Hello,

We equip machinery works and need fifty sets a year of a battery-driven rail cart with a pit turntable. The cart carries machine parts between bays. On the turntable it changes from the main track to a branch at a right angle. The fourth side has plain floor and no track, so the cart must never leave the table there.

The load is 2,000 kg on fixtures with four feet and a base of up to 1,900 x 1,350 mm, which must stand wholly on the deck. Its centre of mass stays on the cart's centreline, within 400 mm of the middle lengthwise. The deck may be 520 mm above the rail at most. We need at least 20 m/min loaded and a quarter turn in under 20 s. The battery is 48 V and must last an 8 hour shift at an average draw of 700 W, then recharge within 10 hours from a 230 V socket.

The rails are 15 kg/m light rail to GB/T 11264, 1,350 mm between the heads, flush with the floor. Ours begin 2,700 mm from the table's centre; you supply the lengths up to there. The pit is 600 mm deep and 2,500 mm square, with a drain in its middle and 400 V at its edge. The floor is washed down. People cross the table, also with hand trucks whose wheels are at least 40 mm wide and carry up to 2,000 N each. While it turns, everything must stay within a 3 m circle. The crane over the pit lifts 2,000 kg.

People walk in these halls. The cart must slow for someone standing or lying on the track 2.5 m ahead, and if it does touch a person, it must stop within its own cushioning.

We aim at 48,000 euros a set without the pit works. We know you as steel fabricators whose lathe takes 1,000 mm, and there is no money for press tools or dies.

Regards

## Design

**What the wheels and the table must carry**

I estimate the cart at 1,400 kg, so 3,400 kg rolls. With the load's centre 400 mm off the middle and a 1,000 mm wheelbase, one axle carries 700 + 1,800 = 2,500 kg, or 24.5 kN. That is 12.3 kN a wheel. The hardest moment for the table comes when this axle rolls on at its rim.

The wheelbase must exceed 800 mm to keep the load between the axles. At 1,000 mm each wheel still has about 280 mm of rail beyond it when the cart stands centred on a 2,100 mm table; toward the plain floor the wheel stops leave 233 mm of it. A longer wheelbase would use up that stopping distance, and the pit limits the table: its kerb already measures 2,230 mm.

**A low cart with the battery under its beams**

The deck is 2,094 x 1,494 mm, 470 mm above the rail. It is 12 mm plate on two box beams, with cross beams and a grid of 80 mm bars between them, so that the fields in its middle are at most about 270 x 320 mm. Two tonnes at mid-span put 10 kN x 1,000 / 4 = 2.5 kN m into each beam, about 4 MPa. Fixture feet near the beams' ends put in up to 7 kN x 450 mm = 3.2 kN m, about 5 MPa. The beams' depth follows from the height between axle housings and deck, not from strength.

Four sealed 12 V, 150 Ah lead-acid blocks give 7.2 kWh; a shift takes 0.7 x 8 = 5.6 kWh. Lithium would be lighter, but the price aim and a cart with mass to spare favour lead. The blocks lie on their sides. Upright they would reach 311 mm above the rail, and the beams begin at 245 mm, so the drawer could not run out under the left beam. It runs out 1,300 mm on telescopic slides.

**One motor, two half axles**

Rolling at 1.5 % takes 3,400 x 9.81 x 0.015 = 500 N, and starting at 0.2 m/s² another 680 N. A 0.55 kW, 1,500 rpm DC motor gives 3.5 N m; through 47:1 at 90 % that is 148 N m at the axle, or 1,184 N at the rail, at 25 m/min. The reducer is rated at 300 N m, but the 8 N m brake can put 8 x 47 = 376 N m on it. Its maker must confirm that for emergency stops, or a larger one must be fitted.

Two gearmotors would double motor, brake and encoder, against the price aim. Driving one wheel alone fails on grip: with the load toward the idle end it carries 450 kg, which at a friction of 0.15 holds 660 N. So one motor drives both rear wheels. A through axle would be 1,418 mm long and the lathe takes 1,000 mm, so it is made as two halves of 598 mm. The reducer rides on the right one, and a double-jointed gear spindle takes the torque to the left.

Each wheel overhangs two 22212 spherical roller bearings. Bearings outside the wheels would cut the bending, but need another beam and a wider cart. Overhung, a wheel comes off through its arch with a puller, once one M16 bolt is out. The load acts 121.5 mm outside the outer bearing: 12.3 kN x 121.5 mm on a 60 mm axle is 70 MPa. It reverses with every turn; a notch factor of about 2.5 under the bearing's fit makes it 175 MPa, against a fatigue limit of about 400 MPa for quenched and tempered 42CrMo4. That bearing takes 22 kN, against a rating above 100 kN.

Wheels are sand cast in 42CrMo4, then turned and hardened. Housings are sand cast in ductile iron. At 200 and 400 a year a pattern pays, and it asks for draft and fillets.

**A table that does not dip when the cart arrives**

A centre pivot with wheels running all round would need a true circular runway two metres across. I use a bought slewing ring with an 850 mm raceway and outer teeth. Alone, it would let the rim dip under the first axle and leave a step at the rail joint. So four fixed rollers stand under the rim near the rail ends. They meet shimmed shoes only at the four stops, with 0.2 mm of gap that closes under load. Only four short faces need the right height, and the rollers stand clear while the table turns.

Measured along the track, the wheels enter 783 mm from the table's axis and the rollers stand at 700 mm. A roller so takes about 12.3 x 783 / 700 = 14 kN, or 7 kN on each of its two bearings. 6205 bearings, with a static rating of about 7.8 kN, would leave too little for a jolt at the rail joint. So they are 6305, about 11 kN each on the same 25 mm pins.

The ring needs flat seats, and welding bends plate. Hub and pedestal are therefore small weldments, stress-relieved and faced last. The large frame and the outer base are bolted to them, the frame over shims.

**Turning, and stopping in line**

A 0.55 kW brake motor drives a 250:1 helical-worm reducer and a 26-tooth pinion on the ring's 160 teeth. The table turns at 5.5 degrees a second. Speeding up some 2,800 kg m² in one second takes about 270 N m; the drive gives 3,058 N m, so friction has ample reserve.

A lock pin would need an actuator and its own sensing. The teeth have 0.6 mm of backlash at 480 mm radius, which is 1.3 mm at the rail ends. The wheel flanges have 6 mm of play a side and the rail ends are flared by 4 mm, against the 2 + 1.3 mm that the table may stand out of line, so worm and brake are enough. Two flags over four inductive switches name each stop, within 2 mm. The end that faces the plain floor is never released, and two wheel stops stand there.

**People on the track**

A laser scanner at each end looks 6 degrees down, so its plane meets a lying person 200 mm high from 3 to 1.5 m ahead. Any echo slows the cart to 100 mm/s for the next 3 m. A safety edge with 88 mm of stroke runs across each end.

With the load toward the idle end the driven axle holds 900 kg, or 1,320 N of grip, and the cart brakes at 0.39 m/s². With 0.15 s of reaction it stops from 100 mm/s in about 28 mm, but from full speed in about 290 mm. From 150 mm/s it would take about 50 mm, and a stop button, 47 mm behind the edge's front, could touch a leg.

**Plate, saw and laser**

With no money for dies, frame, table and panels are laser-cut plate and sheet, sawn sections and simple folds. Threads that must line up are drilled from jigs after welding. Motors, reducers, ring, bearings, slides, battery and most of the controls are bought.

**Cables and washing water**

The control box is welded, with a gasketed cover and its glands in back and ends. A trunk cable runs to a junction at each end of the cart. Leads to removable panels hang in loops, so a panel can be drawn off and disconnected. In the pit the motor's leads hang 170 mm above the floor, and a gutter through the base plate leads water to the drain.

**Assembly and service**

Pedestal and outer base go into the pit first, then rollers, drive, ring, hub, table frame and covers. The cart's frame is welded upside down on its deck; wheelsets, battery, controls and panels follow. Later the battery is unplugged through the left panel, and the pinion is lifted out under the centre cover.

**Check against the brief**

- Load of 2,000 kg: to be tested. The static sums hold, and the roller bearings carry 7 kN of their 11 kN, which leaves 4 kN for a jolt at the rail joint.
- Fixture base and deck height: met, 2,094 x 1,494 mm and 470 mm.
- Speed: met, 25 m/min. Quarter turn: met, about 17.5 s with ramps of one second.
- Shift: met on paper with 78 % of the charge, to be tested. Such deep discharge shortens battery life.
- Recharge: 117 Ah at 20 A is 5.8 h plus the final phase; to be tested.
- Rails, gauge and pit: met, with 1,350 mm between the heads and a 2,230 mm kerb in the 2,500 mm pit. The supplied rails end at 2,700 mm. The concrete between kerb and pit edge belongs to the pit works.
- Plain-floor side: missed on paper. Release logic alone could fail, so two steel wheel stops stand there, welded to the rail seats and set in the pit works' concrete. They are 40 mm high, lower than the cart's 50 mm clearance, and catch the wheels while these are still on the table's rails. A flange meets a stop's edge 117 mm ahead of the axle and 85 mm below it. Pushing even the empty cart's axle over takes 6.9 x 117 / 85 = 9.5 kN, and the motor gives 2.4 kN at most. But at full speed the loaded cart brings 295 J and the motor can add 277 J, while lifting the lighter axle over takes 530 J, so it could climb over with 42 J to spare. The motor's current limit must come down from 28 A to its rated 14 A, which still starts the cart and leaves 295 + 139 = 434 J. Then the stops must be tested loaded, at full speed and with the motor pushing on. They are painted yellow, and leave 1.3 m between them for hand trucks, but people can trip over them: the buyer must be asked about that.
- Washed floor: partly missed. Drainage is provided, to be tested. Charger, fuse and plug sit behind open vents and a hand opening in the left panel, which need a splash guard, or parts rated for spray.
- Crossing the table: to be tested. The centre cover sags about 2 mm under 2,000 N, its own weight included. A 40 mm wheel would dip into an opening of its own width, so all are narrower. The grooves beside the rails are 35 mm wide and open to 35 + 4 = 39 mm at the flared rail ends, to be gauged on the laid rails; flares 8 mm deep would make that 43 mm. The notches in the end covers are 35 mm wide and the lifting holes in the side covers 35 mm square. The 32 mm position tags have only 1.5 mm a side in their notches, and it must be tested that they are read.
- 3 m circle: met, 2,714 mm over the corners of the safety edges, and 2,939 mm once these are deeper, or 2,991 mm with the cart 30 mm off the middle.
- Crane: met by estimate. The whole set is 3,250 kg, so it goes in by parts. The cart is the heaviest at about 1,400 kg, to be weighed.
- Slowing for people at 2.5 m: met by geometry, to be tested.
- Stopping within the cushioning: partly missed, partly to be tested. After slowing, the cart stops in 15 + 19 = 34 mm even on washed rails, short of the stop buttons, which stand 47 mm behind the edge's front. Missed for someone who comes in low from the side, close ahead, at full speed: 290 mm against 88 mm. The idle wheels need brakes too: on washed rails, at a friction of 0.10, the cart then brakes at 0.98 m/s² and stops in 63 + 88 = 151 mm. Edges 130 mm deeper must take that without drooping, with the buttons 177 mm back and a 2,939 mm circle. Still to be worked out are the brakes' torque, mounting and current, and what holds such deep edges up.
- Lathe and tooling limits: met for the turned parts, and no dies are needed. Facing hub and pedestal, 1,480 and about 1,230 mm across, needs a larger machine, still to be found outside.
- Price: not costed; parts and hours must be summed against the 48,000 euros before release. The single travel motor, lead battery and die-free steelwork serve it.

Other weak spots: the cabinet that feeds and controls the table from the pit's edge is still to be designed. About 1,270 kg on the very end of the deck tips the cart (1,400 x 500 / 550). Four steel rests under the beams' ends, 6 mm above the floor, catch it. The far wheels then rise 6 x 1,000 / 435 = 14 mm, and their flanges, 20 mm deep, stay in the grooves. The rests stand between the lines of the wheel stops and within 1,038 mm of the table's axis, so they clear them in turning and as the cart comes in from the branch. In turning they pass the stops by 32 mm, so a read head must lose its tag before the cart stands 30 mm off the table's middle, to be tested. Under the rests the floor may stand no more than 3 mm above the rails, and no more than 2 mm below them, where the far wheels rise 8 x 1,000 / 435 = 18 mm; both are to be checked along the tracks. The centre cover weighs about 119 kg, too much to lift by hand, so it has four threaded bosses for removable M8 lifting eyes, closed by set screws. Lifting slings bend round the side bands, so edge protectors come with each cart.

Not yet in the model that follows:
- Holding up release: brakes on the idle wheels, deeper edges, the lower current limit and the splash protection.

design.py (build123d, millimetres) builds the pieces and their assembly, and ends with product, the parts list, where each made piece names the folder of its shop programs. Its other words: bodies: what moves as one, the first standing still; joins: how the copies of a body hold; joints: a tree, each at 0 in the pose drawn; after: joints that move first; lifts_off: kept on by its weight, or free to be pulled out; couples: gears, screws, belts and cables; cables: drawn only; order: each copy with the way it comes from, and how far; show: about six seconds of the product at work; stands: false if it is held, hung or bolted down; mounted: what a wall, door or bench holds; carries: the load of its use; yearly: how many are made in a year; spec: the ratings, loads, sizes and flows of such a product; turn: leaves its place by turning; drives: what moves each axis; tools: tool points with their payload. Part 1 of 5:

FILE: design.py
"""Battery rail transfer cart for 2 t, with its pit turntable and the first length of three tracks."""
from math import acos, cos, degrees, pi, radians, sin, sqrt, tan

from build123d import *


# ---- Site. The pit's floor is z = 0; all heights of cart, table top and track count from the rail top.
PIT = 600  # depth of the pit
CART_Y = 1860  # the cart's middle, behind the table's axis
RUN = 2100  # how far the cart's middle may go from the table's axis on these rails
PAYLOAD_KG = 2000  # with its centre between the axles

# ---- Track: 15 kg/m light rail, GB/T 11264
GAUGE, GROOVE, RAIL_H, RAIL_HEAD, RAIL_FOOT = 1350, 35, 80, 43, 80
RAIL_X = (GAUGE + RAIL_HEAD) / 2
GROOVE_X = GAUGE / 2 - GROOVE
TRACK_END, TRACKS = 2700, (0, 90, 180)  # the works' own rails go on from here
SLEEPER, SLEEPER_L, SLEEPERS = (120, 50, 6), 1600, (1700, 2550)  # channel
CLIP_X, CLIP_H, SEAT_CLIP_Y, TABLE_CLIPS = 56, 20, 955, range(-630, 631, 315)
FLARE = (80, 4)  # length and depth of the lead-in for the wheels' flanges at each rail's end
TAG_Y, TAG_D, TAG_SUNK, TAG_PLATE = 975, 32, 3, (80, 40, 10)  # position tags lie just under the floor's level

# ---- Cart, outside
LENGTH, WIDTH, HEIGHT, CLEARANCE = 2100, 1500, 470, 50
DECK_T, WELD_LAND = 12, 3
BAND = (70, 40, 5)  # channel: height, flange, wall
UNDER_DECK = HEIGHT - DECK_T
UNDER_BAND = UNDER_DECK - BAND[0]
BAND_Z = UNDER_DECK - BAND[0] / 2
POST, POST_WALL, POST_R = 40, 3, 6
WHEELBASE, ARCH_R = 1000, 150
RECESS, SEAM = 3, 1  # the panels lie behind band and posts, with a seam all round
END_T, SIDE_T, END_FLANGE = 3, 3, 28
END_FACE = LENGTH / 2 - RECESS
SIDE_SEAT = WIDTH / 2 - RECESS - SIDE_T
END_HALF = WIDTH / 2 - POST - SEAM
PANEL_TOP = UNDER_BAND - 1
BAY = 326  # half the length of the bay between the wheels
STRIP, STRIP_L, STRIP_Z, STRIP_PITCH = (20, 6), 290, 235, 260  # flat bars behind the panels
PANEL_SCREWS_Z = (STRIP_Z - STRIP_PITCH / 2, STRIP_Z + STRIP_PITCH / 2)
STAY_X = 200  # the inner screws of the end panels
STOP_X, STOP_D, LAMP_D, PILOT_HOLE = 710, 70, 44, 22.5  # 22 mm pilot devices, IEC 60947-5-1
SOUNDER_X, SOUNDER_Z, SOUNDER, SOUNDER_PITCH, SOUNDER_HOLE = 597, 322, 96, 76, 72
SENSOR, SENSOR_Z, SENSOR_PITCH, SENSOR_HOLE, HOOD_T = (110, 48, 46), 356, 76, 16, 2
SCAN_TILT = 6  # the scanner looks down, so that its plane is 40 mm above the floor at the end of its 3 m field
HOOD_PITCH, HOOD_SCREW_Z = 50, 320
EDGE_Z, EDGE_H, EDGE_OUT, CARRIER_D = 71, 30, 110, 12
EDGE_SCREWS, EDGE_LEAD, EDGE_HOLE = (-660, -330, 0, 330, 660), 70, 9
COVER_T, COVER_Z = 3, (62, PANEL_TOP)
SCREEN, SCREEN_AT, KEY_AT = (180, 240), (-185, 225), (100, 220)
AERIAL_AT, AERIAL_D, AERIAL_HOLE = (215, 325), 50, 16.5
INLET, INLET_AT, INLET_PITCH, INLET_HOLE = 90, (800, 310), 70, 58
PANEL_EARTH = (865, 290)  # a flush stud

# ---- Cart, frame
BEAM_X, BEAM_W, BEAM_L, BEAM_Z = 500, 200, 1880, 245  # box beams; BEAM_Z is their underside
WEB_T, FLANGE_T, PAD, PAD_T = 12, 20, (200, 280), 20
WEB_H = UNDER_DECK - BEAM_Z - FLANGE_T
BEAM_IN, BEAM_OUT = BEAM_X - BEAM_W / 2, BEAM_X + BEAM_W / 2
CROSS, CROSS_INNER, CROSS_OUTER = (100, 50, 6), 270, 910  # channels, by where their backs stand
GRID_H, GRID_X, GRID_L = 80, 135, 2 * CROSS_INNER
GRID_BAYS = (-(CROSS_INNER + CROSS_OUTER) / 2, 0, (CROSS_INNER + CROSS_OUTER) / 2)
OUTRIGGER_Y, LIFT_Y, LIFT_T = 700, 915, 20
REST, REST_X, REST_GAP = 40, 430, 6  # square bars under the beams' ends catch a tipping cart; they pass inside the wheel stops
HARNESS_X, HARNESS_Z, HARNESS_HOLE = 665, 424, 30
CLIP_BASE, CLIP_RISE = 18, 28  # cable clips
LOW_RUN = UNDER_DECK - GRID_H - CLIP_RISE  # cables cross the cart under the stiffeners
MAINS_Y, MOTOR_LANES, FRAME_EARTH = 800, (380, 400, 420), (850, 310)
LOOP_Z, EDGE_LOOP, COVER_LOOP_Y = 220, (170, 240), -125  # service loops behind the end panels and the control box's cover
MAINS_LOOP, EARTH_LOOP_Z = (BEAM_OUT + 35, (745, 860), 270), 120  # and behind the inlet's panel: plane, sides, bottom; the earth lead has the most slack

# ---- Running gear; places along an axle count from the cart's middle
WHEEL_D, WHEEL_FLANGE_D, TREAD, WHEEL_FLANGE, FLANGE_PLAY = 250, 290, 63, 18, 6  # the play is on each side
AXLE_Z = WHEEL_D / 2
WHEEL_X = GAUGE / 2 - FLANGE_PLAY
HUB_D, HUB_BACK, HUB_FRONT, WHEEL_BORE = 100, -33, 42, 55
BEARING = (60, 110, 28)  # spherical roller bearing 22212, ISO 15
SEAL = (70, 90, 10)  # shaft seal, DIN 3760
BEARING_X = (425, 575)
SHOULDER_X = BEARING_X[0] - BEARING[2] / 2
HUB_X, HUB_END_X = WHEEL_X + HUB_BACK, WHEEL_X + HUB_FRONT
SEAT_X, AXLE_END, STUB_START = HUB_X - 3, HUB_END_X - 2, 380
K6, PRESS = 0.01, 0.06  # what a bearing seat (k6) and a wheel seat (s6) stand over size
FLOAT, SHIM_T = 0.3, 1  # room on each side of an outer ring; nominal shim under housings and roller forks
WHEEL_KEY, WHEEL_KEY_X = (16, 10, 56, 6), WHEEL_X + 2.5  # DIN 6885 A: width, height, length, depth in the shaft
REDUCER_X, SLEEVE_HALF, SPINDLE_HUB = 250, 64, (75, 75)  # the reducer rides on the right axle; a jointed spindle drives the left one
DRIVE_D, DRIVE_KEY, SPINDLE_KEY = 45, (14, 9, 100, 5.5), (14, 9, 56, 5.5)
SPINDLE_END = REDUCER_X - SLEEVE_HALF  # its hub holds the reducer's sleeve against the axle's shoulder
DRIVE_END = (SPINDLE_END - SPINDLE_HUB[1], REDUCER_X + SLEEVE_HALF)
SPINDLE_KEY_X, SPINDLE_SCREW_X, SET_SCREW_L = DRIVE_END[0] + 37, SPINDLE_END - 14, 16
END_THREAD, END_DRILL = 34, 42  # M16 in the end of each axle
END_PLATE = (80, 15)
LONG_SPACER = BEARING_X[1] - BEARING_X[0] - BEARING[2]
SHORT_SPACER = HUB_X - BEARING_X[1] - BEARING[2] / 2
SPACER_BORE = BEARING[0] + 0.1
HOUSING_R, HOUSING_FACE, HOUSING_BACK, DRAFT = 75, 22, -30, 1.5
FOOT_Y = BEAM_Z - PAD_T - SHIM_T - AXLE_Z
FOOT_L, FOOT_T, FOOT_BOLT_X, SPOT_D = 270, 22, 108, 34
FOOT_MID = (HOUSING_FACE + HOUSING_BACK) / 2
SEAL_FLOOR, LIP_D = -26, 74
CAP_D, CAP_T, CAP_SEAL_FLOOR, CAP_PCD, CAP_THREAD = 146, 10, 6, 128, 14
RING_ROOM = BEARING[2] / 2 + FLOAT
CAP_SPIGOT = HOUSING_FACE - RING_ROOM
NIPPLE_ANGLE, DOWEL = -35, (10, 24)

# ---- Travel drive: 0.55 kW at 1500 rpm through 47:1
STAGES = ((60, 20), (47, 12), (48, 12))  # pitch radii of wheel and pinion, from the axle to the motor
SHAFTS = [sum(map(sum, STAGES[:k])) for k in range(4)]
REDUCER_R, REDUCER_HALF, REDUCER_SLOPE, ADAPTER, INPUT_HUB = 75, 55, 15, 40, 46
LUG_AT, BUSH = (230, 125), (16.2, 40, 32)
HANGER_T, HANGER_R, HANGER_HOLE = 10, 30, 16.5
B5, MOTOR_SHAFT = (200, 165, 130, 12), (19, 40)  # IEC 80 B5: flange, bolt circle, spigot, thickness
MOTOR_D, MOTOR_L, BRAKE_L, ENCODER_L = 130, 210, 45, 35
RELEASE_L = 200  # the lever that frees the brake for as long as a hand holds it

# ---- Battery, in a drawer that runs out under the left beam
BLOCK, POLE_Y, POLE_H, LUG_T, LUG_L = (172, 485, 240), 200, 16, 1.5, 28  # sealed blocks, lying on their sides with the poles to the left
PACKER, SQUEEZE, TRAY_POST, CLAMP = (160, 30, 4), 1, 30, (40, 8)
TRAY_T, TRAY_OUT, TRAY_ENDS = 5, 298, (-655, 585)
TRAY_HALF, TRAY_FLOOR, RUNNER_Z = BLOCK[1] / 2 + PACKER[2] + TRAY_T, CLEARANCE + TRAY_T, BEAM_Z - CROSS[0]
SLIDE, SLIDE_STROKE, SLIDE_THREAD = (80, 47), 1300, 14  # telescopic ball slides: height and width; at their stops the last block stands clear of the side band
RUNNER_Y, SLIDE_Z = TRAY_HALF + SLIDE[1] + CROSS[2], RUNNER_Z + CROSS[2] + SLIDE[0] / 2  # the runners are channels like the cross beams, by where their backs stand
RUNNER_BOLTS, LINK_Z = range(-520, 521, 260), 235  # from a runner's middle; the leads between the blocks lie over them
BLOCK_PITCH = BLOCK[2] + TRAY_POST + 2 * PACKER[2]
BLOCK_X, POSTS_X = [(k - 1.5) * BLOCK_PITCH for k in range(4)], [(k - 2) * BLOCK_PITCH for k in range(5)]
POLE_Z, CLAMP_Z = TRAY_FLOOR + BLOCK[0] / 2, TRAY_FLOOR + BLOCK[0] + PACKER[2] - SQUEEZE
FUSE, FUSE_AT, PLUG, PLUG_AT, FITTING_EAR = (90, 36, 25), (-180, 200), (56, 40, 40), (-90, 120), 11  # width, height, depth behind the drawer's front
HAND_SLOT, HAND_OPENING = (120, 30), (140, 110)

# ---- Controls
BOX, BOX_T, BOX_Z = (590, 310, 134), 2, 217
BOX_FRAME, GASKET_T = (636, 17, 6), 6  # length, width of its long bars, thickness; the cover squeezes the gasket to 4
BOX_BOLTS = [(y, z) for y in (-150, 150) for z in (285, 340)]
GLANDS_Y, GLAND_Z, GLAND_OUT = range(-190, 191, 76), 340, 90  # six glands in the box's back and one in each end, all with their caps inside, behind the cover
LEFT_LANES = GLANDS_Y[:3]  # battery and charger leads, which go on through the left beam
PLATE, PLATE_T, STANDOFF, PLATE_PITCH, PLATE_DROP = (560, 230), 5, 12, (530, 208), 21  # the plate ends under the glands
DIN_RAILS = {"Terminal rail": (52, 42, 196), "Device rail": (69, -62, 400)}  # top-hat rail 35 x 7.5, EN 60715: middle and length
MODULES = {"Breaker": (-93, 54, 84, 70), "Converter": (-36, 55, 90, 84), "Safety relay": (16, 45, 98, 84), "Safety radio": (52, 23, 90, 78),
           "PLC": (138, 145, 90, 72), "Radio": (235, 45, 90, 78), "Terminals": (52, 170, 52, 72)}  # place, width, height, depth
END_CLAMP, ROW_ENDS = (9, 46, 40), {"Terminal rail": ("Terminals", "Terminals"), "Device rail": ("Breaker", "Radio")}
CONTROLLER, CONTROLLER_AT, CONTROLLER_PITCH = (120, 180, 60), (-195, -40), (100, 166)
CONTACTOR_AT, CONTACTOR_PITCH = (-90, 42), 66
BOARD, BOARD_AT, BOARD_PITCH = (110, 70, 1.6), (210, 40), (100, 60)
BOARD_PLUGS = {"supply": (38, 27), "orders": (-33, 27), "brake": (-38, -27), "signals": (33, -27)}
SWITCH, SWITCH_PITCH, BRACKET_T, BRACKET_LEG, BRACKET_SCREW = (80, 80, 40), 50, 6, 65, 45
SWITCH_Y = TAG_Y - SWITCH[1] / 2 - BRACKET_T  # both heads are over the table's tags when the cart stands in its middle
JUNCTION_Z, JUNCTION_PITCH, PORT_PITCH = BAND_Z - 15, 196, 35

# ---- Turntable, top
TABLE_R, RIM_GAP, TOP_T, TOP_SEAM = 1050, 7, 10, 2
SEAM_Y, SIDE_COVER_X, NOTCH = 590, 752, (35, 95)
FILLER_X, FILLER_W = 736, 28
FILLER_T, FILLER_SUNK = 20, 2  # the wheels' treads pass over it
RIGHT_SLOT, RIGHT_HOLE = (885, 500, 200), (882, -285)  # slot: middle and length; it runs out at the rim
LEFT_SLOT, LEFT_HOLE = (950, 390, 150), (850, 475)  # on a plate that is turned by 180 degrees
SLOT_W, LIFT_HOLE = 26, (35, 35)
LIFT_EYES = [(x, y) for x in (-400, 400) for y in (-400, 400)]  # threads in the centre cover, between the spokes
KERB_R, KERB_W, KERB_T, KERB_H, KERB_GAP = TABLE_R + RIM_GAP, 58, 6, 150, 30
WHEEL_STOP, WHEEL_STOP_AT = (60, 84, 40), (880, 692)  # on the plain floor's side: length, width and height above the rail top; the cart passes over them

# ---- Turntable, frame
GIRDER, GIRDER_HALF, GIRDER_MITRE = (160, 80, 8, 16), 745, 42
RAIL_PAD = (160, 60, 20)
FRAME_Z = -RAIL_H - RAIL_PAD[2] - GIRDER[1]
RIB_T, RIB_H = 10, -TOP_T - FRAME_Z
HUB_R, HUB_T, RING_SEAT, RING_SEAT_T = (420, 740), 20, (420, 468), 37
SPIGOT_H, SPIGOT_PLAY = 3, 0.1  # both seats of the slewing ring are faced, which leaves a spigot to centre it
# Hub and pedestal are weldments of their own, stress-relieved and faced last; the table's frame and the base's arms are bolted to them
FRAME_FOOT, FRAME_BOLT_AT, FRAME_SHIM_T = (60, 20, 25), (555, 295), 3  # width, thickness, land inside the bolt; each of the eight feet lies beside a spoke's end
HUB_TOP = FRAME_Z - FRAME_SHIM_T
ACCESS_R, ACCESS_ANGLE = 88, 37.5  # the pinion is greased and lifted out through these holes in the hub plate
HUB_FLAT = SEAM_Y + 15  # leaves a way to the gearmotor under each end cover
CENTRE_TUBE, SPOKE_R, END_RIB_X, EDGE_RIB_X, SIDE_RIB_Y = (160, 8), 620, 190, 585, (180, 540)
RIM_R, RIM_T, RAIL_NOTCH = 1032, 8, 18  # the notch in degrees
RUNWAY_R, RUNWAY_T, TONGUE_R, TONGUE_W = (940, 1046), 15, 880, 114
SWITCH_ANGLE = 22.5  # tongues and switches lie this far before a diagonal, between the ribs, where a key reaches them from above
FLAG, FLAG_EAR, FLAG_Y, FLAG_SCREWS_R, FLAG_SLOT = (26, 10), 36, 24, (900, 930), (27, 11)  # a flag's stem: width, thickness; its slots give 8 mm each way
FLAG_CODES = {0: ("Short", "Short"), 90: ("Short", "Long"), 180: ("Long", "Long"), 270: ("Long", "Short")}  # the left and the right flag over the switches at each stop
SHOE, SHOE_PITCH = (60, 10, 140), 90  # the rollers meet only these four shimmed shoes, when the rails are in line
BOSS = 30
BOSS_OFF = (RIB_T + BOSS) / 2
CENTRE_SCREWS = [(s * (EDGE_RIB_X + BOSS_OFF), y) for s in (-1, 1) for y in (-520, -170, 170, 520)]
SEAM_SCREWS = [(s * (x + BOSS_OFF), SEAM_Y + BOSS_OFF) for s in (-1, 1) for x in (END_RIB_X, EDGE_RIB_X)]
RIM_SCREWS = [(s * (END_RIB_X + BOSS_OFF), 960) for s in (-1, 1)]
END_SCREWS = SEAM_SCREWS + RIM_SCREWS
SIDE_SCREWS = [(x, s * y) for s in (-1, 1) for x, y in ((960, SIDE_RIB_Y[0] - BOSS_OFF), (800, SIDE_RIB_Y[1] + BOSS_OFF))]
FILLER_SCREWS = [(FILLER_X, s * (SIDE_RIB_Y[1] + BOSS_OFF)) for s in (-1, 1)]

# ---- Turntable, bearing, drive and base; heights from the pit's floor
MODULE, RING_TEETH, PINION_TEETH, BACKLASH = 6, 160, 26, 0.3
RACE_R, RING_H, RING_STEP, RING_BORE_R, RING_PCD, RING_BOLTS = 425, 50, 6, 380, (800, 900), 24
RACE_GAP, RING_SPACER = 0.75, (17, 30, 25)  # hardened spacers spread the bolts' load and give them five diameters to stretch
GEAR_Z = PIT + HUB_TOP - HUB_T - RING_SEAT_T - RING_H
PINION_HUB, PINION_KEY = (70, 18), (14, 9, 63, 5.5)
PINION_X = MODULE * (RING_TEETH + PINION_TEETH) / 2
BASE_T, BASE_R, DRAIN_R, ANCHOR_PCD = 20, 500, 100, 900
GUTTER_W, GUTTER_ANGLE = 60, 200  # leads water from the pit's floor under the drum to the drain
CLEATS, CLEAT_PITCH = [(420, 100), (420, -100)], 20  # carry the motor's leads clear of the floor
BASE_EARTHS = [(130, 0), (410, 155)]  # for the table's strap and for the supply's earth wire
BASE_TOP, BASE_FLANGE_T = GEAR_Z - RING_STEP, 22
DRUM_R, DRUM_T, DRUM_H = 360, 10, BASE_TOP - BASE_FLANGE_T - BASE_T
WORM, PRESTAGE, WORM_RATIO, WORM_Z, WORM_FACE = (62, 18), (40, 8), 50, -90, 205
WORM_BOLTS, WORM_PILOT = [(x, y) for x in (-40, 80) for y in (-95, 95)], 120
TUBE, ARM_START, ARM_END, CORNER_R = (100, 100, 6, 12), 450, 1210, 1150  # the arms pass outside the base flange as they are lowered
BASE_EAR, ARM_LUG, ARM_BOLT_R = (560, 240), (90, 60, 20), 500  # reach and width of the base plate's four ears; an arm has a lug on each side
ARM_BOLT_AT = [(ARM_BOLT_R, s * (TUBE[0] + ARM_LUG[1]) / 2) for s in (1, -1)]
ARM_TOP = BASE_T + TUBE[1]
SEAT, SEAT_T = (600, 990), 20
ROLLER_R, ROLLER, ROLLER_BEARING = 990, (120, 50), (25, 62, 17)
SHOE_Z, ROLLER_GAP = PIT + FRAME_Z - RUNWAY_T - SHIM_T - SHOE[1], 0.2  # the gap closes as an axle enters
ROLLER_Z, ROLLER_SHIM_T = SHOE_Z - ROLLER_GAP - ROLLER[0] / 2, SHIM_T - ROLLER_GAP
FORK_T, FORK_H, FORK_FOOT, FORK_PITCH, COLLAR = 12, 70, (120, 190), (80, 150), 6
FORK_GAP = ROLLER[1] + 2 * COLLAR
CAP_TOP = ROLLER_Z - FORK_H - FORK_T - ROLLER_SHIM_T
PIN_L, PIN_HEAD = FORK_GAP + 2 * FORK_T + 0.3, (32, 5)
STAND_R, STAND_W, STAND_T, STAND_TOP, STAND_LEG, STAND_WAY_Z, SWITCH_ARM_L = 750, 180, 5, 365, 125, 295, 335
PROXIMITY_R, PROXIMITY_Y, PROXIMITY_GAP, WINDOW = {"Short": 850, "Long": 790}, 65, 6, 2  # a left and a right switch are covered together only within the window, each way
PROXIMITY, PIT_BOX_Z, PIT_BOX_PITCH = [(r, s * PROXIMITY_Y) for r in PROXIMITY_R.values() for s in (1, -1)], 210, 136
SOCKETS = (34, 40)

# ---- Standard parts
CLEAR = {3: 3.4, 4: 4.5, 5: 5.5, 6: 6.6, 8: 9, 10: 11, 12: 13.5, 16: 17.5, 20: 22}  # ISO 273 medium
PITCH = {3: 0.5, 4: 0.7, 5: 0.8, 6: 1, 8: 1.25, 10: 1.5, 12: 1.75, 16: 2, 20: 2.5}
HEXAGON = {8: (13, 5.3), 10: (16, 6.4), 12: (18, 7.5), 16: (24, 10), 20: (30, 12.5)}  # ISO 4017
SOCKET = {5: (8.5, 4), 8: (13, 6), 10: (16, 8)}  # ISO 4762
BUTTON = {3: (5.7, 1.65, 2), 4: (7.6, 2.2, 2.5), 5: (9.5, 2.75, 3), 6: (10.5, 3.3, 4), 8: (14, 4.4, 5)}  # ISO 7380
LOCK = {10: (10.7, 16.6, 2.5), 16: (17, 25.4, 3.4)}  # wedge-lock washer pairs, DIN 25201-4
SUNK_D = 17.92  # ISO 10642 M8
FLAG_WASHER = (10.5, 20, 2)  # ISO 7089 M10

X, Y, Z = Vector(1, 0, 0), Vector(0, 1, 0), Vector(0, 0, 1)
UP, DOWN = (Align.CENTER, Align.CENTER, Align.MIN), (Align.CENTER, Align.CENTER, Align.MAX)
CUT, KEEP = Mode.SUBTRACT, Mode.INTERSECT
SIGNS = (1, -1)


# ======== Sketches and features that several pieces share

def corners(across, along):
    """The four points of a rectangular hole pattern."""
    return [(sx * across / 2, sy * along / 2) for sx in SIGNS for sy in SIGNS]


def circle_of(diameter, count, start=0):
    """The points of a bolt circle."""
    return [(diameter / 2 * cos(a), diameter / 2 * sin(a)) for a in (radians(start + k * 360 / count) for k in range(count))]


def outline(points, plane=Plane.XZ):
    """A closed outline; on the XZ plane its points are (radius, height)."""
    with BuildSketch(plane) as sketch:
        with BuildLine():
            Polyline(*points, close=True)
        make_face()
    return sketch.sketch


def folded(points, thickness, plane=Plane.XZ):
    """The section of a sheet along its middle line, bent at an inside radius of one thickness."""
    with BuildSketch(plane) as sketch:
        with BuildLine():
            FilletPolyline(*points, radius=1.5 * thickness)
        trace(line_width=thickness)
    return sketch.sketch


def channel_section(width, leg, wall):
    half = width / 2
    return outline([(-half, 0), (half, 0), (half, leg), (half - wall, leg), (half - wall, wall),
                    (wall - half, wall), (wall - half, leg), (-half, leg)], Plane.XY)


def hollow_section(width, height, wall, radius):
    with BuildSketch() as sketch:
        RectangleRounded(width, height, radius)
        RectangleRounded(width - 2 * wall, height - 2 * wall, radius - wall, mode=CUT)
    return sketch.sketch


def key_slot(key, shaft_d, middle):
    """A parallel key's outline, on the floor of its keyway on the +X side of a shaft."""
    width, _, length, depth = key
    with BuildSketch(Plane((shaft_d / 2 - depth, 0, middle), x_dir=Z, z_dir=X)) as sketch:
        SlotOverall(length, width)
    return sketch.sketch


def keyway_top(key, bore):
    """How far a hub's keyway reaches from the axis."""
    return bore / 2 - key[3] + key[1] + 0.3


def hub_keyway(key, bore):
    top, half = keyway_top(key, bore), key[0] / 2
    return outline([(0, -half), (top, -half), (top, half), (0, half)], Plane.XY)


def tapped_hole(size, thread, drilled, mouth=0):
    """Half the section of a blind tapped hole that goes down from z = 0."""
    core = (size - PITCH[size]) / 2
    lead = [(size / 2 + mouth, 0), (size / 2, -mouth / tan(radians(30)))] if mouth else [(size / 2, 0)]
    return outline([(0, 0), *lead, (size / 2, -thread), (core, -thread), (core, -drilled), (0, -drilled - core * tan(radians(31)))])


def toothed(teeth, thinning):
    """An involute wheel of 20 degrees with a tooth on +X, thinned at the pitch circle."""
    pitch, angle = MODULE * teeth / 2, radians(20)
    base, root, tip = pitch * cos(angle), pitch - 1.25 * MODULE, pitch + MODULE

    def half_angle(radius):
        roll = acos(min(base / radius, 1))
        return (pi * MODULE / 2 - thinning) / (2 * pitch) + tan(angle) - angle - tan(roll) + roll

    def point(radius, turn):
        return radius * cos(turn), radius * sin(turn)

    foot, step = max(base, root), 2 * pi / teeth
    radii = (foot, foot + 0.4 * (tip - foot), tip)
    with BuildLine() as tooth:
        for side in SIGNS:
            ThreePointArc(*[point(r, side * half_angle(r)) for r in radii])
            if root < foot:
                Line(*[point(r, side * half_angle(foot)) for r in (root, foot)])
        ThreePointArc(*[point(tip, k * half_angle(tip)) for k in (-1, 0, 1)])
        ThreePointArc(*[point(root, turn) for turn in (half_angle(foot), step / 2, step - half_angle(foot))])
    with BuildSketch() as sketch:
        make_face([place * edge for place in PolarLocations(0, teeth).locations for edge in tooth.edges()])
    return sketch.sketch


def on_circle(radius, offset):
    """Where a line at this offset from the table's axis meets a circle about it."""
    return sqrt(radius ** 2 - offset ** 2)


# ======== Cart frame, welded upside down on its deck

def make_deck():
    with BuildPart() as part:
        with BuildSketch():
            RectangleRounded(LENGTH - 2 * WELD_LAND, WIDTH - 2 * WELD_LAND, POST_R)
        extrude(amount=DECK_T)
    return part.part


def band(length, holes=()):
    """A channel under the deck's edge, mitred at both ends."""
    half, leg = length / 2, BAND[1]
    with BuildPart() as part:
        extrude(channel_section(*BAND), half, both=True)
        extrude(outline([(0, -half), (leg, leg - half), (leg, half - leg), (0, half)], Plane.YZ), BAND[0], both=True, mode=KEEP)
        for along in holes:
            with Locations(Plane((0, 0, along), z_dir=-Y)):
                Hole(PILOT_HOLE / 2, BAND[2])
    return part.part


def make_side_band():
    return band(LENGTH)


def make_end_band():
    return band(WIDTH, (-STOP_X, 0, STOP_X))


def make_corner_post():
    with BuildPart() as part:
        extrude(hollow_section(POST, POST, POST_WALL, POST_R), UNDER_BAND - CLEARANCE)
    return part.part


def make_panel_strip():
    with BuildPart() as part:
        Box(*STRIP, STRIP_L)
        with Locations(Plane.XZ), GridLocations(0, STRIP_PITCH, 1, 2):
            Hole(3)  # M6
    return part.part


def web(gland_way, tapped=()):
    """A box beam's web, hanging from the deck, with holes for the cables; those of the control box lie in line with its glands."""
    with BuildPart() as part:
        with BuildSketch():
            Rectangle(BEAM_L, WEB_H, align=(Align.CENTER, Align.MAX))
            with Locations(*[(y, HARNESS_Z - UNDER_DECK) for y in LEFT_LANES], (MAINS_Y, LOW_RUN - UNDER_DECK)):
                Circle(HARNESS_HOLE / 2, mode=CUT)
        extrude(amount=WEB_T)
        with Locations(*[(y, GLAND_Z - UNDER_DECK) for y in GLANDS_Y]):
            Hole(gland_way / 2)
        for y, z in tapped:
            with Locations((y, z - UNDER_DECK)):
                Hole(4)  # M8 for control box or charger, and earth
    return part.part


def make_inner_web():
    return web(HARNESS_HOLE)


def make_outer_web():
    return web(20, BOX_BOLTS + [FRAME_EARTH])  # the glands screw into it, M20 x 1.5


def make_diaphragm():
    with BuildPart() as part:
        with BuildSketch() as sketch:
            Rectangle(BEAM_W - 2 * WEB_T, WEB_H, align=(Align.CENTER, Align.MAX))
            chamfer(sketch.vertices(), 15)  # clears the webs' welds and vents the box
        extrude(amount=WEB_T)
    return part.part


PAD_X = (BEARING_X[0] - FOOT_MID - BEAM_X, BEARING_X[1] + FOOT_MID - BEAM_X)
PAD_BOLTS = [(x, s * FOOT_BOLT_X) for x in PAD_X for s in SIGNS]
PAD_DOWELS = [(x, 0) for x in PAD_X]
FLANGE_CLEAR = [(x, y + s * WHEELBASE / 2) for x, y in PAD_BOLTS + PAD_DOWELS for s in SIGNS]


def make_beam_flange():
    with BuildPart() as part:
        with BuildSketch():
            Rectangle(BEAM_W - WEB_T, BEAM_L)
        extrude(amount=FLANGE_T)
        with Locations(*FLANGE_CLEAR):
            Hole(CLEAR[16] / 2)  # room for tap and reamer behind the pads
    return part.part


def make_end_rest():
    with BuildPart() as part:
        Box(REST, REST, BEAM_Z - REST_GAP, align=DOWN)
    return part.part


def make_wheel_pad():
    with BuildPart() as part:
        with BuildSketch():
            RectangleRounded(*PAD, 10)
        extrude(amount=PAD_T)
        with Locations(*PAD_BOLTS):
            Hole(8)  # M16
        with Locations(*PAD_DOWELS):
            Hole(DOWEL[0] / 2)
    return part.part


def make_cross_beam():
    with BuildPart() as part:
        extrude(channel_section(*CROSS), BEAM_IN, both=True)
    return part.part


BRACKET_LAND = CROSS_OUTER - SWITCH_Y + BRACKET_SCREW  # from an end beam's back to the screws of its switch bracket


def make_end_beam():
    with BuildPart() as part:
        add(make_cross_beam())
        with Locations(*[Plane((0, 0, s * JUNCTION_PITCH / 2), z_dir=-Y) for s in SIGNS]):
            Hole(2.5, CROSS[2])  # M5 for the junction
        with Locations(*[Plane((CROSS[0] / 2, BRACKET_LAND, s * SWITCH_PITCH / 2), z_dir=X) for s in SIGNS]):
            Hole(4, CROSS[2])  # M8 for the switch bracket
    return part.part


RUNNER_L, TRAY_X, RUNNER_HOLE_X = TRAY_ENDS[1] - TRAY_ENDS[0], sum(TRAY_ENDS) / 2, RUNNER_Z + CROSS[0] / 2 - SLIDE_Z


def make_battery_runner():
    with BuildPart() as part:
        extrude(channel_section(*CROSS), RUNNER_L / 2, both=True)
        with Locations(*[Plane((RUNNER_HOLE_X, 0, along), z_dir=-Y) for along in RUNNER_BOLTS]):
            Hole(CLEAR[8] / 2, CROSS[2])
    return part.part


def make_panel_stay():
    """Reaches from an end beam to the strip behind the end panel; x counts from the beam's back, y from the rail top."""
    reach, foot = END_FACE - END_T - STRIP[1] - CROSS_OUTER, UNDER_DECK - CROSS[0]
    with BuildPart() as part:
        extrude(outline([(0, foot), (reach - 28, 130), (reach, 130), (reach, 270), (40, foot + 42), (0, foot + 42)], Plane.XY), WEB_T, dir=Z)
    return part.part


def stiffener(length, slots):
    """A bar of the grid under the deck, halved where another crosses it."""
    with BuildPart() as part:
        with BuildSketch():
            Rectangle(length, GRID_H, align=(Align.CENTER, Align.MAX))
            with Locations(*slots):
                Rectangle(WEB_T + 0.4, GRID_H, mode=CUT)
        extrude(amount=WEB_T)
    return part.part


def make_cross_stiffener():
    return stiffener(2 * BEAM_IN, [(s * GRID_X, -GRID_H) for s in SIGNS])


def make_long_stiffener():
    return stiffener(GRID_L, [(0, 0)])


def bracket_plate(edge, thickness, eye=None, way=(HARNESS_X - BEAM_OUT, HARNESS_Z - UNDER_DECK)):
    """A plate between a box beam and the side band; x counts from the web, y from the deck."""
    reach = WIDTH / 2 - BAND[1] - BEAM_OUT
    with BuildPart() as part:
        extrude(outline([(0, 0), *edge, (reach, -BAND[0]), (reach, 0)], Plane.XY), thickness, dir=Z)
        with Locations(way):
            Hole(HARNESS_HOLE / 2)
        if eye:
            with Locations(eye):
                Hole(20)
    return part.part


def make_outrigger():
    return bracket_plate([(0, -WEB_H), (20, -WEB_H)], WEB_T)


def make_lifting_plate():
    return bracket_plate([(0, -WEB_H), (70, -WEB_H), (110, 40 - WEB_H)], LIFT_T, eye=(60, -145))


def make_bulkhead():
    foot, reach = CLEARANCE - UNDER_DECK, SIDE_SEAT - BEAM_OUT
    return bracket_plate([(0, foot), (reach, foot), (reach, -BAND[0])], WEB_T, way=(GLAND_OUT, GLAND_Z - UNDER_DECK))


LUG_Y = WHEELBASE / 2 + LUG_AT[0] * cos(radians(REDUCER_SLOPE)) - LUG_AT[1] * sin(radians(REDUCER_SLOPE))
LUG_Z = AXLE_Z + LUG_AT[0] * sin(radians(REDUCER_SLOPE)) + LUG_AT[1] * cos(radians(REDUCER_SLOPE))


def make_hanger():
    with BuildPart() as part:
        with BuildSketch():
            with BuildLine():
                Polyline((HANGER_R, 0), (2 * HANGER_R, UNDER_DECK - LUG_Z), (-2 * HANGER_R, UNDER_DECK - LUG_Z), (-HANGER_R, 0))
                ThreePointArc((-HANGER_R, 0), (0, -HANGER_R), (HANGER_R, 0))
            make_face()
            Circle(HANGER_HOLE / 2, mode=CUT)
        extrude(amount=HANGER_T, dir=Z)
    return part.part


# ======== Panels

END_SCREW_X = WIDTH / 2 - POST - STRIP[0] / 2
SIDE_SCREW_Y = (BAY + (WEB_T + STRIP[0]) / 2, LENGTH / 2 - POST - STRIP[0] / 2)
BAY_SCREW_Y = BAY - (WEB_T + STRIP[0]) / 2
END_FOLD = [(CLEARANCE + END_T / 2, END_FLANGE), (CLEARANCE + END_T / 2, END_T / 2), (PANEL_TOP - END_T / 2, END_T / 2), (PANEL_TOP - END_T / 2, END_FLANGE)]
SOUNDER_SCREWS = [(s * SOUNDER_X + x, SOUNDER_Z + z) for s in SIGNS for x, z in corners(SOUNDER_PITCH, SOUNDER_PITCH)]
SENSOR_SCREWS = [(s * SENSOR_PITCH / 2, SENSOR_Z) for s in SIGNS]
HOOD_SCREWS = [(s * HOOD_PITCH / 2, HOOD_SCREW_Z) for s in SIGNS]
END_HOLES = {CLEAR[6]: [(s * x, z) for x in (END_SCREW_X, STAY_X) for s in SIGNS for z in PANEL_SCREWS_Z],
             SOUNDER_HOLE: [(s * SOUNDER_X, SOUNDER_Z) for s in SIGNS],
             CLEAR[4]: SOUNDER_SCREWS, CLEAR[5]: SENSOR_SCREWS + HOOD_SCREWS + [(x, EDGE_Z) for x in EDGE_SCREWS],
             SENSOR_HOLE: [(0, SENSOR_Z)], EDGE_HOLE: [(EDGE_LEAD, EDGE_Z)]}
INLET_SCREWS = [(INLET_AT[0] + y, INLET_AT[1] + z) for y, z in corners(INLET_PITCH, INLET_PITCH)]
BAY_SCREWS = [(s * BAY_SCREW_Y, z) for s in SIGNS for z in PANEL_SCREWS_Z]
COVER_MID, COVER_H = sum(COVER_Z) / 2, COVER_Z[1] - COVER_Z[0]
COVER_SCREWS = [(y, COVER_MID + s * (COVER_H - BOX_FRAME[1]) / 2) for y in range(-306, 307, 204) for s in SIGNS]


def make_end_panel():
    with BuildPart() as part:
        extrude(folded(END_FOLD, END_T, Plane.YZ), END_HALF, both=True)
        for size, points in END_HOLES.items():
            with Locations(*points):
                Hole(size / 2)
    return part.part


def wheel_panel(inlet=False):
    with BuildPart() as part:
        with BuildSketch():
            with Locations((BAY + SEAM, CLEARANCE)):
                Rectangle(LENGTH / 2 - POST - BAY - 2 * SEAM, PANEL_TOP - CLEARANCE, align=Align.MIN)
            with Locations((WHEELBASE / 2, 0)):
                SlotCenterToCenter(2 * AXLE_Z, 2 * ARCH_R, rotation=90, mode=CUT)
        extrude(amount=SIDE_T)
        with Locations(*[(y, z) for y in SIDE_SCREW_Y for z in PANEL_SCREWS_Z]):
            Hole(CLEAR[6] / 2)
        if inlet:
            with Locations(INLET_AT):
                Hole(INLET_HOLE / 2)
            with Locations(*INLET_SCREWS):
                Hole(CLEAR[4] / 2)
            with Locations(PANEL_EARTH):
                Hole(3)
    return part.part


def make_side_panel():
    return wheel_panel()


def make_inlet_panel():
    return wheel_panel(inlet=True)


def make_charger_panel():  # the left side
    with BuildPart() as part:
        with BuildSketch():
            with Locations((0, CLEARANCE)):
                Rectangle(2 * (BAY - SEAM), PANEL_TOP - CLEARANCE, align=(Align.CENTER, Align.MIN))
            with Locations((0, CHARGER_Z)), GridLocations(110, 24, 3, 5):
                SlotOverall(90, 8, mode=CUT)  # vents charger and battery
            with Locations((-PLUG_AT[0], PLUG_AT[1])):
                RectangleRounded(*HAND_OPENING, 20, mode=CUT)  # the battery's plug is pulled through here, without a tool
        extrude(amount=SIDE_T)
        with Locations(*BAY_SCREWS):
            Hole(CLEAR[6] / 2)
    return part.part


def make_box_cover():
    with BuildPart() as part:
        with BuildSketch():
            with Locations((0, COVER_Z[0])):
                RectangleRounded(2 * (BAY - SEAM), COVER_Z[1] - COVER_Z[0], 4, align=(Align.CENTER, Align.MIN))
            with Locations(SCREEN_AT):
                RectangleRounded(SCREEN[0] - 16, SCREEN[1] - 16, 2, mode=CUT)
        extrude(amount=COVER_T)
        with Locations(*COVER_SCREWS):
            Hole(CLEAR[6] / 2)
        with Locations(KEY_AT):
            Hole(PILOT_HOLE / 2)
        with Locations(AERIAL_AT):
            Hole(AERIAL_HOLE / 2)
    return part.part


# ======== Fittings on the ends and on the right side

def make_stop_button():
    head = STOP_D / 2
    with BuildPart() as part:
        with BuildSketch(Plane.XZ):
            with BuildLine():
                Polyline((head, 55), (head, 32), (28, 30), (28, 24), (32, 22), (32, 0), (11, 0), (11, -18), (0, -18), (0, 60))
                TangentArc((0, 60), (head, 55), tangent=(1, 0))
            make_face()
        revolve(axis=Axis.Z)
    return part.part


def make_contact_block():
    with BuildPart() as part:
        Cylinder(15, 14, align=UP)
        with Locations((0, 0, 14)):
            Box(32, 40, 30, align=UP)
        Cylinder(11, 14, align=UP, mode=CUT)
    return part.part


def make_status_lamp():
    with BuildPart() as part:
        with BuildSketch(Plane.XZ):
            with BuildLine():
                Polyline((LAMP_D / 2, 8), (LAMP_D / 2, 0), (11, 0), (11, -20), (8, -20), (8, -40), (0, -40), (0, 24))
                TangentArc((0, 24), (LAMP_D / 2, 8), tangent=(1, 0))
            make_face()
        revolve(axis=Axis.Z)
    return part.part


def make_key_switch():
    with BuildPart() as part:
        revolve(outline([(0, -28), (11, -28), (11, 0), (15, 0), (15, 4), (13, 6), (0, 6)]), Axis.Z)
        with Locations((0, 0, 6)):
            Box(2, 10, 8, mode=CUT)
    return part.part


def make_aerial():
    r = AERIAL_D / 2
    with BuildPart() as part:
        revolve(outline([(0, -15), (8, -15), (8, 0), (r, 0), (r, 8), (r - 5, 13), (0, 13)]), Axis.Z)
    return part.part


def make_sounder():
    with BuildPart() as part:
        with BuildSketch():
            RectangleRounded(SOUNDER, SOUNDER, 10)
        extrude(amount=4)
        revolve(outline([(0, -35), (SOUNDER_HOLE / 2 - 1, -35), (SOUNDER_HOLE / 2 - 1, 4), (46, 4), (43, 14), (38, 14), (23, 6), (0, 6)]), Axis.Z)
        with Locations(*corners(SOUNDER_PITCH, SOUNDER_PITCH)):
            Hole(CLEAR[4] / 2)
    return part.part


def make_sounder_lens():
    with BuildPart() as part:
        with BuildSketch(Plane.XZ):
            with BuildLine():
                Polyline((22, 10), (22, 6), (0, 6), (0, 19))
                TangentArc((0, 19), (22, 10), tangent=(1, 0))
            make_face()
        revolve(axis=Axis.Z)
    return part.part


def scanner_head():
    with BuildPart() as part:
        Box(*SENSOR, align=UP)
        fillet(part.edges().filter_by(Axis.Y).group_by(Axis.Z)[-1], 18)
        with BuildSketch(Plane.XZ):
            with Locations((0, SENSOR[2])):
                Rectangle(SENSOR[0], 2 * SENSOR[2] - 30)
                RectangleRounded(SENSOR[0] - 6, 2 * SENSOR[2], 15, align=(Align.CENTER, Align.MAX), mode=CUT)
        extrude(amount=10, both=True, mode=CUT)  # the window runs round both corners
    return part.part


def make_obstacle_sensor():
    half, tilt = SENSOR[1] / 2, radians(SCAN_TILT)
    top = SENSOR[1] * cos(tilt) - half
    with BuildPart() as part:
        add(Pos(0, -half) * Rot(SCAN_TILT, 0, 0) * Pos(0, half) * scanner_head())
        extrude(outline([(-half, 0), (top, 0), (top, SENSOR[1] * sin(tilt))], Plane.YZ), SENSOR[0] / 2, both=True)  # its wedge foot
        Cylinder(6, 18, align=DOWN)  # M12 plug
        with Locations(*[(s * SENSOR_PITCH / 2, 0) for s in SIGNS]):
            Cylinder(2.5, 10, align=UP, mode=CUT)
    return part.part


HOOD_W = SENSOR[0] + 6
HOOD_FOLD = [(HOOD_SCREW_Z - SENSOR_Z - 8, HOOD_T / 2), (SENSOR[1] / 2 + 1.5 * HOOD_T, HOOD_T / 2), (SENSOR[1] / 2 + 1.5 * HOOD_T, SENSOR[2] + 6)]
HOOD_HOLES = {CLEAR[5]: [(x, z - SENSOR_Z) for x, z in SENSOR_SCREWS + HOOD_SCREWS], SENSOR_HOLE: [(0, 0)]}


def make_sensor_hood():
    with BuildPart() as part:
        extrude(folded(HOOD_FOLD, HOOD_T, Plane.YZ), HOOD_W / 2, both=True)
        for size, points in HOOD_HOLES.items():
            with Locations(*points):
                Hole(size / 2)
    return part.part


def both_sides(half):
    """A section that is symmetric about its y axis, from its right half."""
    return half + [(-x, y) for x, y in reversed(half)]


CARRIER = both_sides([(EDGE_H / 2, 0), (EDGE_H / 2, CARRIER_D), (8, CARRIER_D), (8, CARRIER_D - 2), (EDGE_H / 2 - 2, CARRIER_D - 2), (EDGE_H / 2 - 2, 2)])


def make_edge_carrier():
    with BuildPart() as part:
        extrude(outline(CARRIER, Plane.XY), END_HALF, both=True)
        for along, size in [(x, CLEAR[5]) for x in EDGE_SCREWS] + [(EDGE_LEAD, EDGE_HOLE)]:
            with Locations(Plane((0, 0, along), z_dir=-Y)):
                Hole(size / 2, 2)
    return part.part


CHAMBER = EDGE_OUT - CARRIER_D - 10  # the safety edge's stroke


def make_safety_edge():
    half, middle = EDGE_H / 2, EDGE_OUT - 4 - CHAMBER / 2
    grip = half - 2 + 0.4  # its foot is wider than the carrier's channel
    foot = [(grip, 6), (grip, CARRIER_D - 2), (8, CARRIER_D - 2), (8, CARRIER_D)]
    with BuildPart() as part:
        with BuildSketch() as sketch:
            add(outline(both_sides(foot + [(half, CARRIER_D), (half, EDGE_OUT)]), Plane.XY))
            fillet(sketch.vertices().group_by(Axis.Y)[-1], 9)
            with Locations((0, middle)):
                RectangleRounded(EDGE_H - 8, CHAMBER, 6, mode=CUT)  # contact chamber
        extrude(amount=END_HALF, both=True)
        with Locations((0, middle, END_HALF - 2), (0, middle, 2 - END_HALF)):
            Box(EDGE_H - 6, CHAMBER + 2, 4)  # end plugs
    return part.part


def make_touch_screen():
    with BuildPart() as part:
        with BuildSketch():
            RectangleRounded(*SCREEN, 6)
        extrude(amount=6)
        with BuildSketch():
            RectangleRounded(SCREEN[0] - 17, SCREEN[1] - 17, 3)
        extrude(amount=-36)
        with Locations((0, 0, 5)):
            Box(SCREEN[0] - 24, SCREEN[1] - 24, 1, align=UP, mode=CUT)
    return part.part


def make_screen_glass():
    with BuildPart() as part:
        with Locations((0, 0, 5)):
            Box(SCREEN[0] - 26, SCREEN[1] - 26, 1, align=UP)
    return part.part


def make_screen_clamp():  # the screen's own frame behind the cover
    with BuildPart() as part:
        with BuildSketch():
            RectangleRounded(*SCREEN, 6)
            RectangleRounded(SCREEN[0] - 17, SCREEN[1] - 17, 3, mode=CUT)
        extrude(amount=-8)
    return part.part


def make_charging_inlet():
    with BuildPart() as part:
        with BuildSketch():
            RectangleRounded(INLET, INLET, 8)
        extrude(amount=4)
        revolve(outline([(0, -45), (INLET_HOLE / 2 - 1, -45), (INLET_HOLE / 2 - 1, 4), (36, 4), (36, 10), (33, 13), (0, 13)]), Axis.Z)
        with Locations((0, 38, 4)):
            Box(30, 10, 9, align=UP)  # the flap's hinge
        with Locations(*corners(INLET_PITCH, INLET_PITCH)):
            Hole(CLEAR[4] / 2)
    return part.part


INLET_BOX_D, INLET_GLANDS = 72, {"mains": (0, 14, 8), "frame": (12, -14, 4), "panel": (-12, -14, 4)}  # depth; place and cable of each cord grip


def make_inlet_box():  # closes the inlet's terminals behind the panel
    with BuildPart() as part:
        with BuildSketch():
            RectangleRounded(INLET, INLET, 8)
        extrude(amount=3)
        Cylinder(35, INLET_BOX_D - 16, align=UP)
        for x, y, cable_d in INLET_GLANDS.values():
            with Locations((x, y)):
                Cylinder(cable_d / 2 + 6, INLET_BOX_D, align=UP)
                Hole(cable_d / 2)
        Cylinder(32, INLET_BOX_D - 19, align=UP, mode=CUT)
        with Locations(*corners(INLET_PITCH, INLET_PITCH)):
            Hole(CLEAR[4] / 2)
    return part.part


# ======== Running gear

RIM_IN, WHEEL_WEB = 100, (8, 30)
WHEEL_FRONT = [(HUB_D / 2, HUB_FRONT), (HUB_D / 2 + 2, WHEEL_WEB[1]), (RIM_IN - 5, WHEEL_WEB[1]), (RIM_IN, TREAD)]
WHEEL_REAR = [(RIM_IN, -WHEEL_FLANGE), (RIM_IN - 5, WHEEL_WEB[0]), (HUB_D / 2 + 5, WHEEL_WEB[0]), (HUB_D / 2, HUB_BACK)]
WHEEL_RIM = [(WHEEL_D / 2 - 3, TREAD), (WHEEL_D / 2, TREAD - 3), (WHEEL_D / 2, 2), (WHEEL_D / 2 + 2, 0), (WHEEL_D / 2 + 11, 0),
             (WHEEL_FLANGE_D / 2, -4), (WHEEL_FLANGE_D / 2, 2 - WHEEL_FLANGE), (WHEEL_FLANGE_D / 2 - 2, -WHEEL_FLANGE)]
WEB_FILLET = 8


def wheel_section(bore, front, rim, rear):
    """Half a wheel's section, with fillets on both sides of its web."""
    with BuildSketch(Plane.XZ) as sketch:
        add(outline(bore + front + rim + rear, Plane.XY))
        fillet([v for v in sketch.vertices() if round(v.Y, 3) in WHEEL_WEB and HUB_D / 2 < v.X < RIM_IN], WEB_FILLET)
    return sketch.sketch


def make_wheel():
    r = WHEEL_BORE / 2
    with BuildPart() as part:
        revolve(wheel_section([(r + 1, HUB_BACK), (r, HUB_BACK + 1), (r, HUB_FRONT)], WHEEL_FRONT, WHEEL_RIM, WHEEL_REAR), Axis.Z)
        extrude(hub_keyway(WHEEL_KEY, WHEEL_BORE), TREAD, both=True, mode=CUT)
    return part.part


RELIEF = (3, 0.3)  # width and depth of the grinding reliefs
WAIST_D, NOSE_D, SEAT_LAND, SEAT_RAMP = BEARING[0] - 1, BEARING[0] - 0.1, 6, 2  # the inner rings pass freely over waist and nose; a land at each end centres the long spacer
WAIST = (BEARING_X[0] + BEARING[2] / 2 + SEAT_LAND, BEARING_X[1] - BEARING[2] / 2 - SEAT_LAND)
NOSE_X = BEARING_X[1] + BEARING[2] / 2 + 1


def axle(inner_end, drive_keys=()):
    """An axle from its inner end to the wheel: shoulder, two bearing seats with a waist between them, nose, wheel seat, M16 for the end plate."""
    seat, waist, nose, wheel = (BEARING[0] + K6) / 2, WAIST_D / 2, NOSE_D / 2, (WHEEL_BORE + PRESS) / 2
    with BuildPart() as part:
        revolve(outline([*inner_end, (SEAL[0] / 2, SHOULDER_X - 1), (SEAL[0] / 2 - 1, SHOULDER_X), (seat, SHOULDER_X),
                         (seat, WAIST[0]), (waist, WAIST[0] + SEAT_RAMP), (waist, WAIST[1] - SEAT_RAMP), (seat, WAIST[1]),
                         (seat, NOSE_X), (nose, NOSE_X + SEAT_RAMP), (nose, SEAT_X - 1), (nose - 1, SEAT_X),
                         (wheel, SEAT_X), (wheel, AXLE_END - 1), (wheel - 1, AXLE_END), (0, AXLE_END)]), Axis.Z)
        for size, start in ((BEARING[0], SHOULDER_X), (WHEEL_BORE, SEAT_X)):
            floor = size / 2 - RELIEF[1]
            revolve(outline([(floor, start), (floor + 2, start), (floor + 2, start + RELIEF[0]), (floor, start + RELIEF[0])]), Axis.Z, mode=CUT)
        revolve(Pos(0, 0, AXLE_END) * tapped_hole(16, END_THREAD, END_DRILL, mouth=1), Axis.Z, mode=CUT)
        extrude(key_slot(WHEEL_KEY, WHEEL_BORE, WHEEL_KEY_X), WHEEL_KEY[1], mode=CUT)
        for key, middle in drive_keys:
            extrude(key_slot(key, DRIVE_D, middle), key[1], mode=CUT)
    return part.part


def make_idle_axle():
    r = SEAL[0] / 2
    return axle([(0, STUB_START), (r - 1, STUB_START), (r, STUB_START + 1)])


DRIVE_SEAT, DRIVE_KEYS = DRIVE_D - 0.02, [(DRIVE_KEY, REDUCER_X), (SPINDLE_KEY, SPINDLE_KEY_X)]

def make_drive_axle():  # one for each side, as the lathe takes 1000 mm
    r, seat, (start, end) = SEAL[0] / 2, DRIVE_SEAT / 2, DRIVE_END
    return axle([(0, start), (seat - 1, start), (seat, start + 1), (seat, end), (r - 1, end), (r, end + 1)], DRIVE_KEYS)


SPINDLE_SCREWS = [Plane((-DRIVE_SEAT / 2, 0, s * SPINDLE_SCREW_X), z_dir=-X).location for s in SIGNS]  # where their tips bear


def make_drive_spindle():
    """A crowned gear joint at each end takes up what the two axles are out of line; it is drawn as one piece"""
    hub, bore, start = SPINDLE_HUB[0] / 2, DRIVE_D / 2, DRIVE_END[0]
    half = [(0, start - 2), (bore, start - 2), (bore, SPINDLE_END - 1), (bore + 1, SPINDLE_END), (hub, SPINDLE_END), (hub, start + 45), (48, start + 45), (48, start),
            (58, start), (58, start - 24), (30, start - 24), (30, 0), (0, 0)]
    with BuildPart() as part:
        revolve(outline(half), Axis.Z)
        extrude(Pos(0, 0, start) * hub_keyway(SPINDLE_KEY, DRIVE_D), SPINDLE_HUB[1], dir=Z, mode=CUT)
        with Locations(SPINDLE_SCREWS[0] * Pos(0, 0, -2)):
            Cylinder(4, hub, align=UP, mode=CUT)  # M8
        mirror(about=Plane.XY)
    return part.part


def housing_outline(top):
    with BuildSketch(Plane.XY.offset(HOUSING_FACE)) as sketch:
        under = FOOT_Y - FOOT_T - 4
        with BuildLine():
            Polyline(*both_sides([(HOUSING_R, 0), (HOUSING_R, under), (FOOT_L / 2, under), (FOOT_L / 2, top)]))
            ThreePointArc((-HOUSING_R, 0), (0, -HOUSING_R), (HOUSING_R, 0))
        make_face()
        fillet(sketch.vertices().group_by(Axis.Y)[-2], 8)
    return sketch.sketch


CAP_SCREWS = circle_of(CAP_PCD, 3, 30)
NIPPLE_WAY = Vector(cos(radians(NIPPLE_ANGLE)), sin(radians(NIPPLE_ANGLE)))
HOUSING_BORE = [(BEARING[1] / 2 + 1, HOUSING_FACE), (BEARING[1] / 2, HOUSING_FACE - 1), (BEARING[1] / 2, -RING_ROOM), (SEAL[1] / 2 + 1, -RING_ROOM),
                (SEAL[1] / 2, -RING_ROOM - 1), (SEAL[1] / 2, SEAL_FLOOR), (LIP_D / 2, SEAL_FLOOR), (LIP_D / 2, HOUSING_BACK)]


def make_bearing_housing():
    with BuildPart() as part:
        extrude(housing_outline(FOOT_Y + 3), HOUSING_FACE - HOUSING_BACK, dir=-Z, taper=DRAFT)
        split(bisect_by=Plane((0, FOOT_Y, 0), z_dir=-Y))
        revolve(outline([(0, HOUSING_FACE), *HOUSING_BORE, (0, HOUSING_BACK)]), Axis.Z, mode=CUT)
        with Locations(*[Plane((s * FOOT_BOLT_X, FOOT_Y - FOOT_T, FOOT_MID), z_dir=-Y) for s in SIGNS]):
            Hole(CLEAR[16] / 2, FOOT_T)
            Cylinder(SPOT_D / 2, 5, align=UP, mode=CUT)
        with Locations(Plane((0, FOOT_Y, FOOT_MID), z_dir=Y)):
            Hole(DOWEL[0] / 2, DOWEL[1] / 2 + 2)
        for x, y in CAP_SCREWS:
            revolve(Pos(x, y, HOUSING_FACE) * tapped_hole(8, CAP_THREAD, CAP_THREAD + 4), Axis((x, y, 0), Z), mode=CUT)
        with Locations(Plane(NIPPLE_WAY * HOUSING_R, z_dir=NIPPLE_WAY)):
            Hole(2.5, 22)  # grease way
            Hole(3, 10)  # M6
    return part.part


def make_housing_shim():
    with BuildPart() as part:
        with BuildSketch():
            RectangleRounded(FOOT_L - 4, HOUSING_FACE - HOUSING_BACK, 3)
            Circle(CLEAR[10] / 2, mode=CUT)
            with Locations(*[(s * FOOT_BOLT_X, 0) for s in SIGNS]):
                Circle(CLEAR[16] / 2, mode=CUT)
        extrude(amount=SHIM_T)
    return part.part


CAP_PILOT = BEARING[1] - 0.05


def make_bearing_cap():
    pilot, seal = CAP_PILOT / 2, SEAL[1] / 2
    with BuildPart() as part:
        revolve(outline([(seal + 1, -CAP_SPIGOT), (pilot - 1, -CAP_SPIGOT), (pilot, 1 - CAP_SPIGOT), (pilot, 0), (CAP_D / 2, 0), (CAP_D / 2, CAP_T - 1), (CAP_D / 2 - 1, CAP_T),
                         (LIP_D / 2, CAP_T), (LIP_D / 2, CAP_SEAL_FLOOR), (seal, CAP_SEAL_FLOOR), (seal, 1 - CAP_SPIGOT)]), Axis.Z)
        with Locations(*CAP_SCREWS):
            Hole(CLEAR[8] / 2)
    return part.part


def sleeve(outside, bore, length, edge):
    with BuildPart() as part:
        Cylinder(outside / 2, length, align=UP)
        chamfer(part.edges().filter_by(GeomType.CIRCLE), edge)
        Hole(bore / 2)
    return part.part


def make_long_spacer():
    return sleeve(SEAL[0], SPACER_BORE, LONG_SPACER, 1)


def make_short_spacer():
    return sleeve(SEAL[0], SPACER_BORE, SHORT_SPACER, 1)


def make_end_plate():
    with BuildPart() as part:
        with BuildSketch():
            Circle(END_PLATE[0] / 2)
            Circle(CLEAR[16] / 2, mode=CUT)
        extrude(amount=END_PLATE[1])
    return part.part


def make_bearing_outer():
    outside, half = BEARING[1] / 2, BEARING[2] / 2
    with BuildPart() as part:
        with BuildSketch(Plane.XZ):
            with BuildLine():
                Polyline((48, -half), (outside, -half), (outside, half), (48, half))
                ThreePointArc((48, half), (50, 0), (48, -half))
            make_face()
        revolve(axis=Axis.Z)
    return part.part


def make_bearing_inner():  # with its two rows of rollers
    bore, half = BEARING[0] / 2, BEARING[2] / 2
    row = [(bore, half), (36, half), (36, 12), (48.2, 12), (49.6, 2), (38, 2)]
    with BuildPart() as part:
        revolve(outline(row + [(r, -z) for r, z in reversed(row)]), Axis.Z)
    return part.part
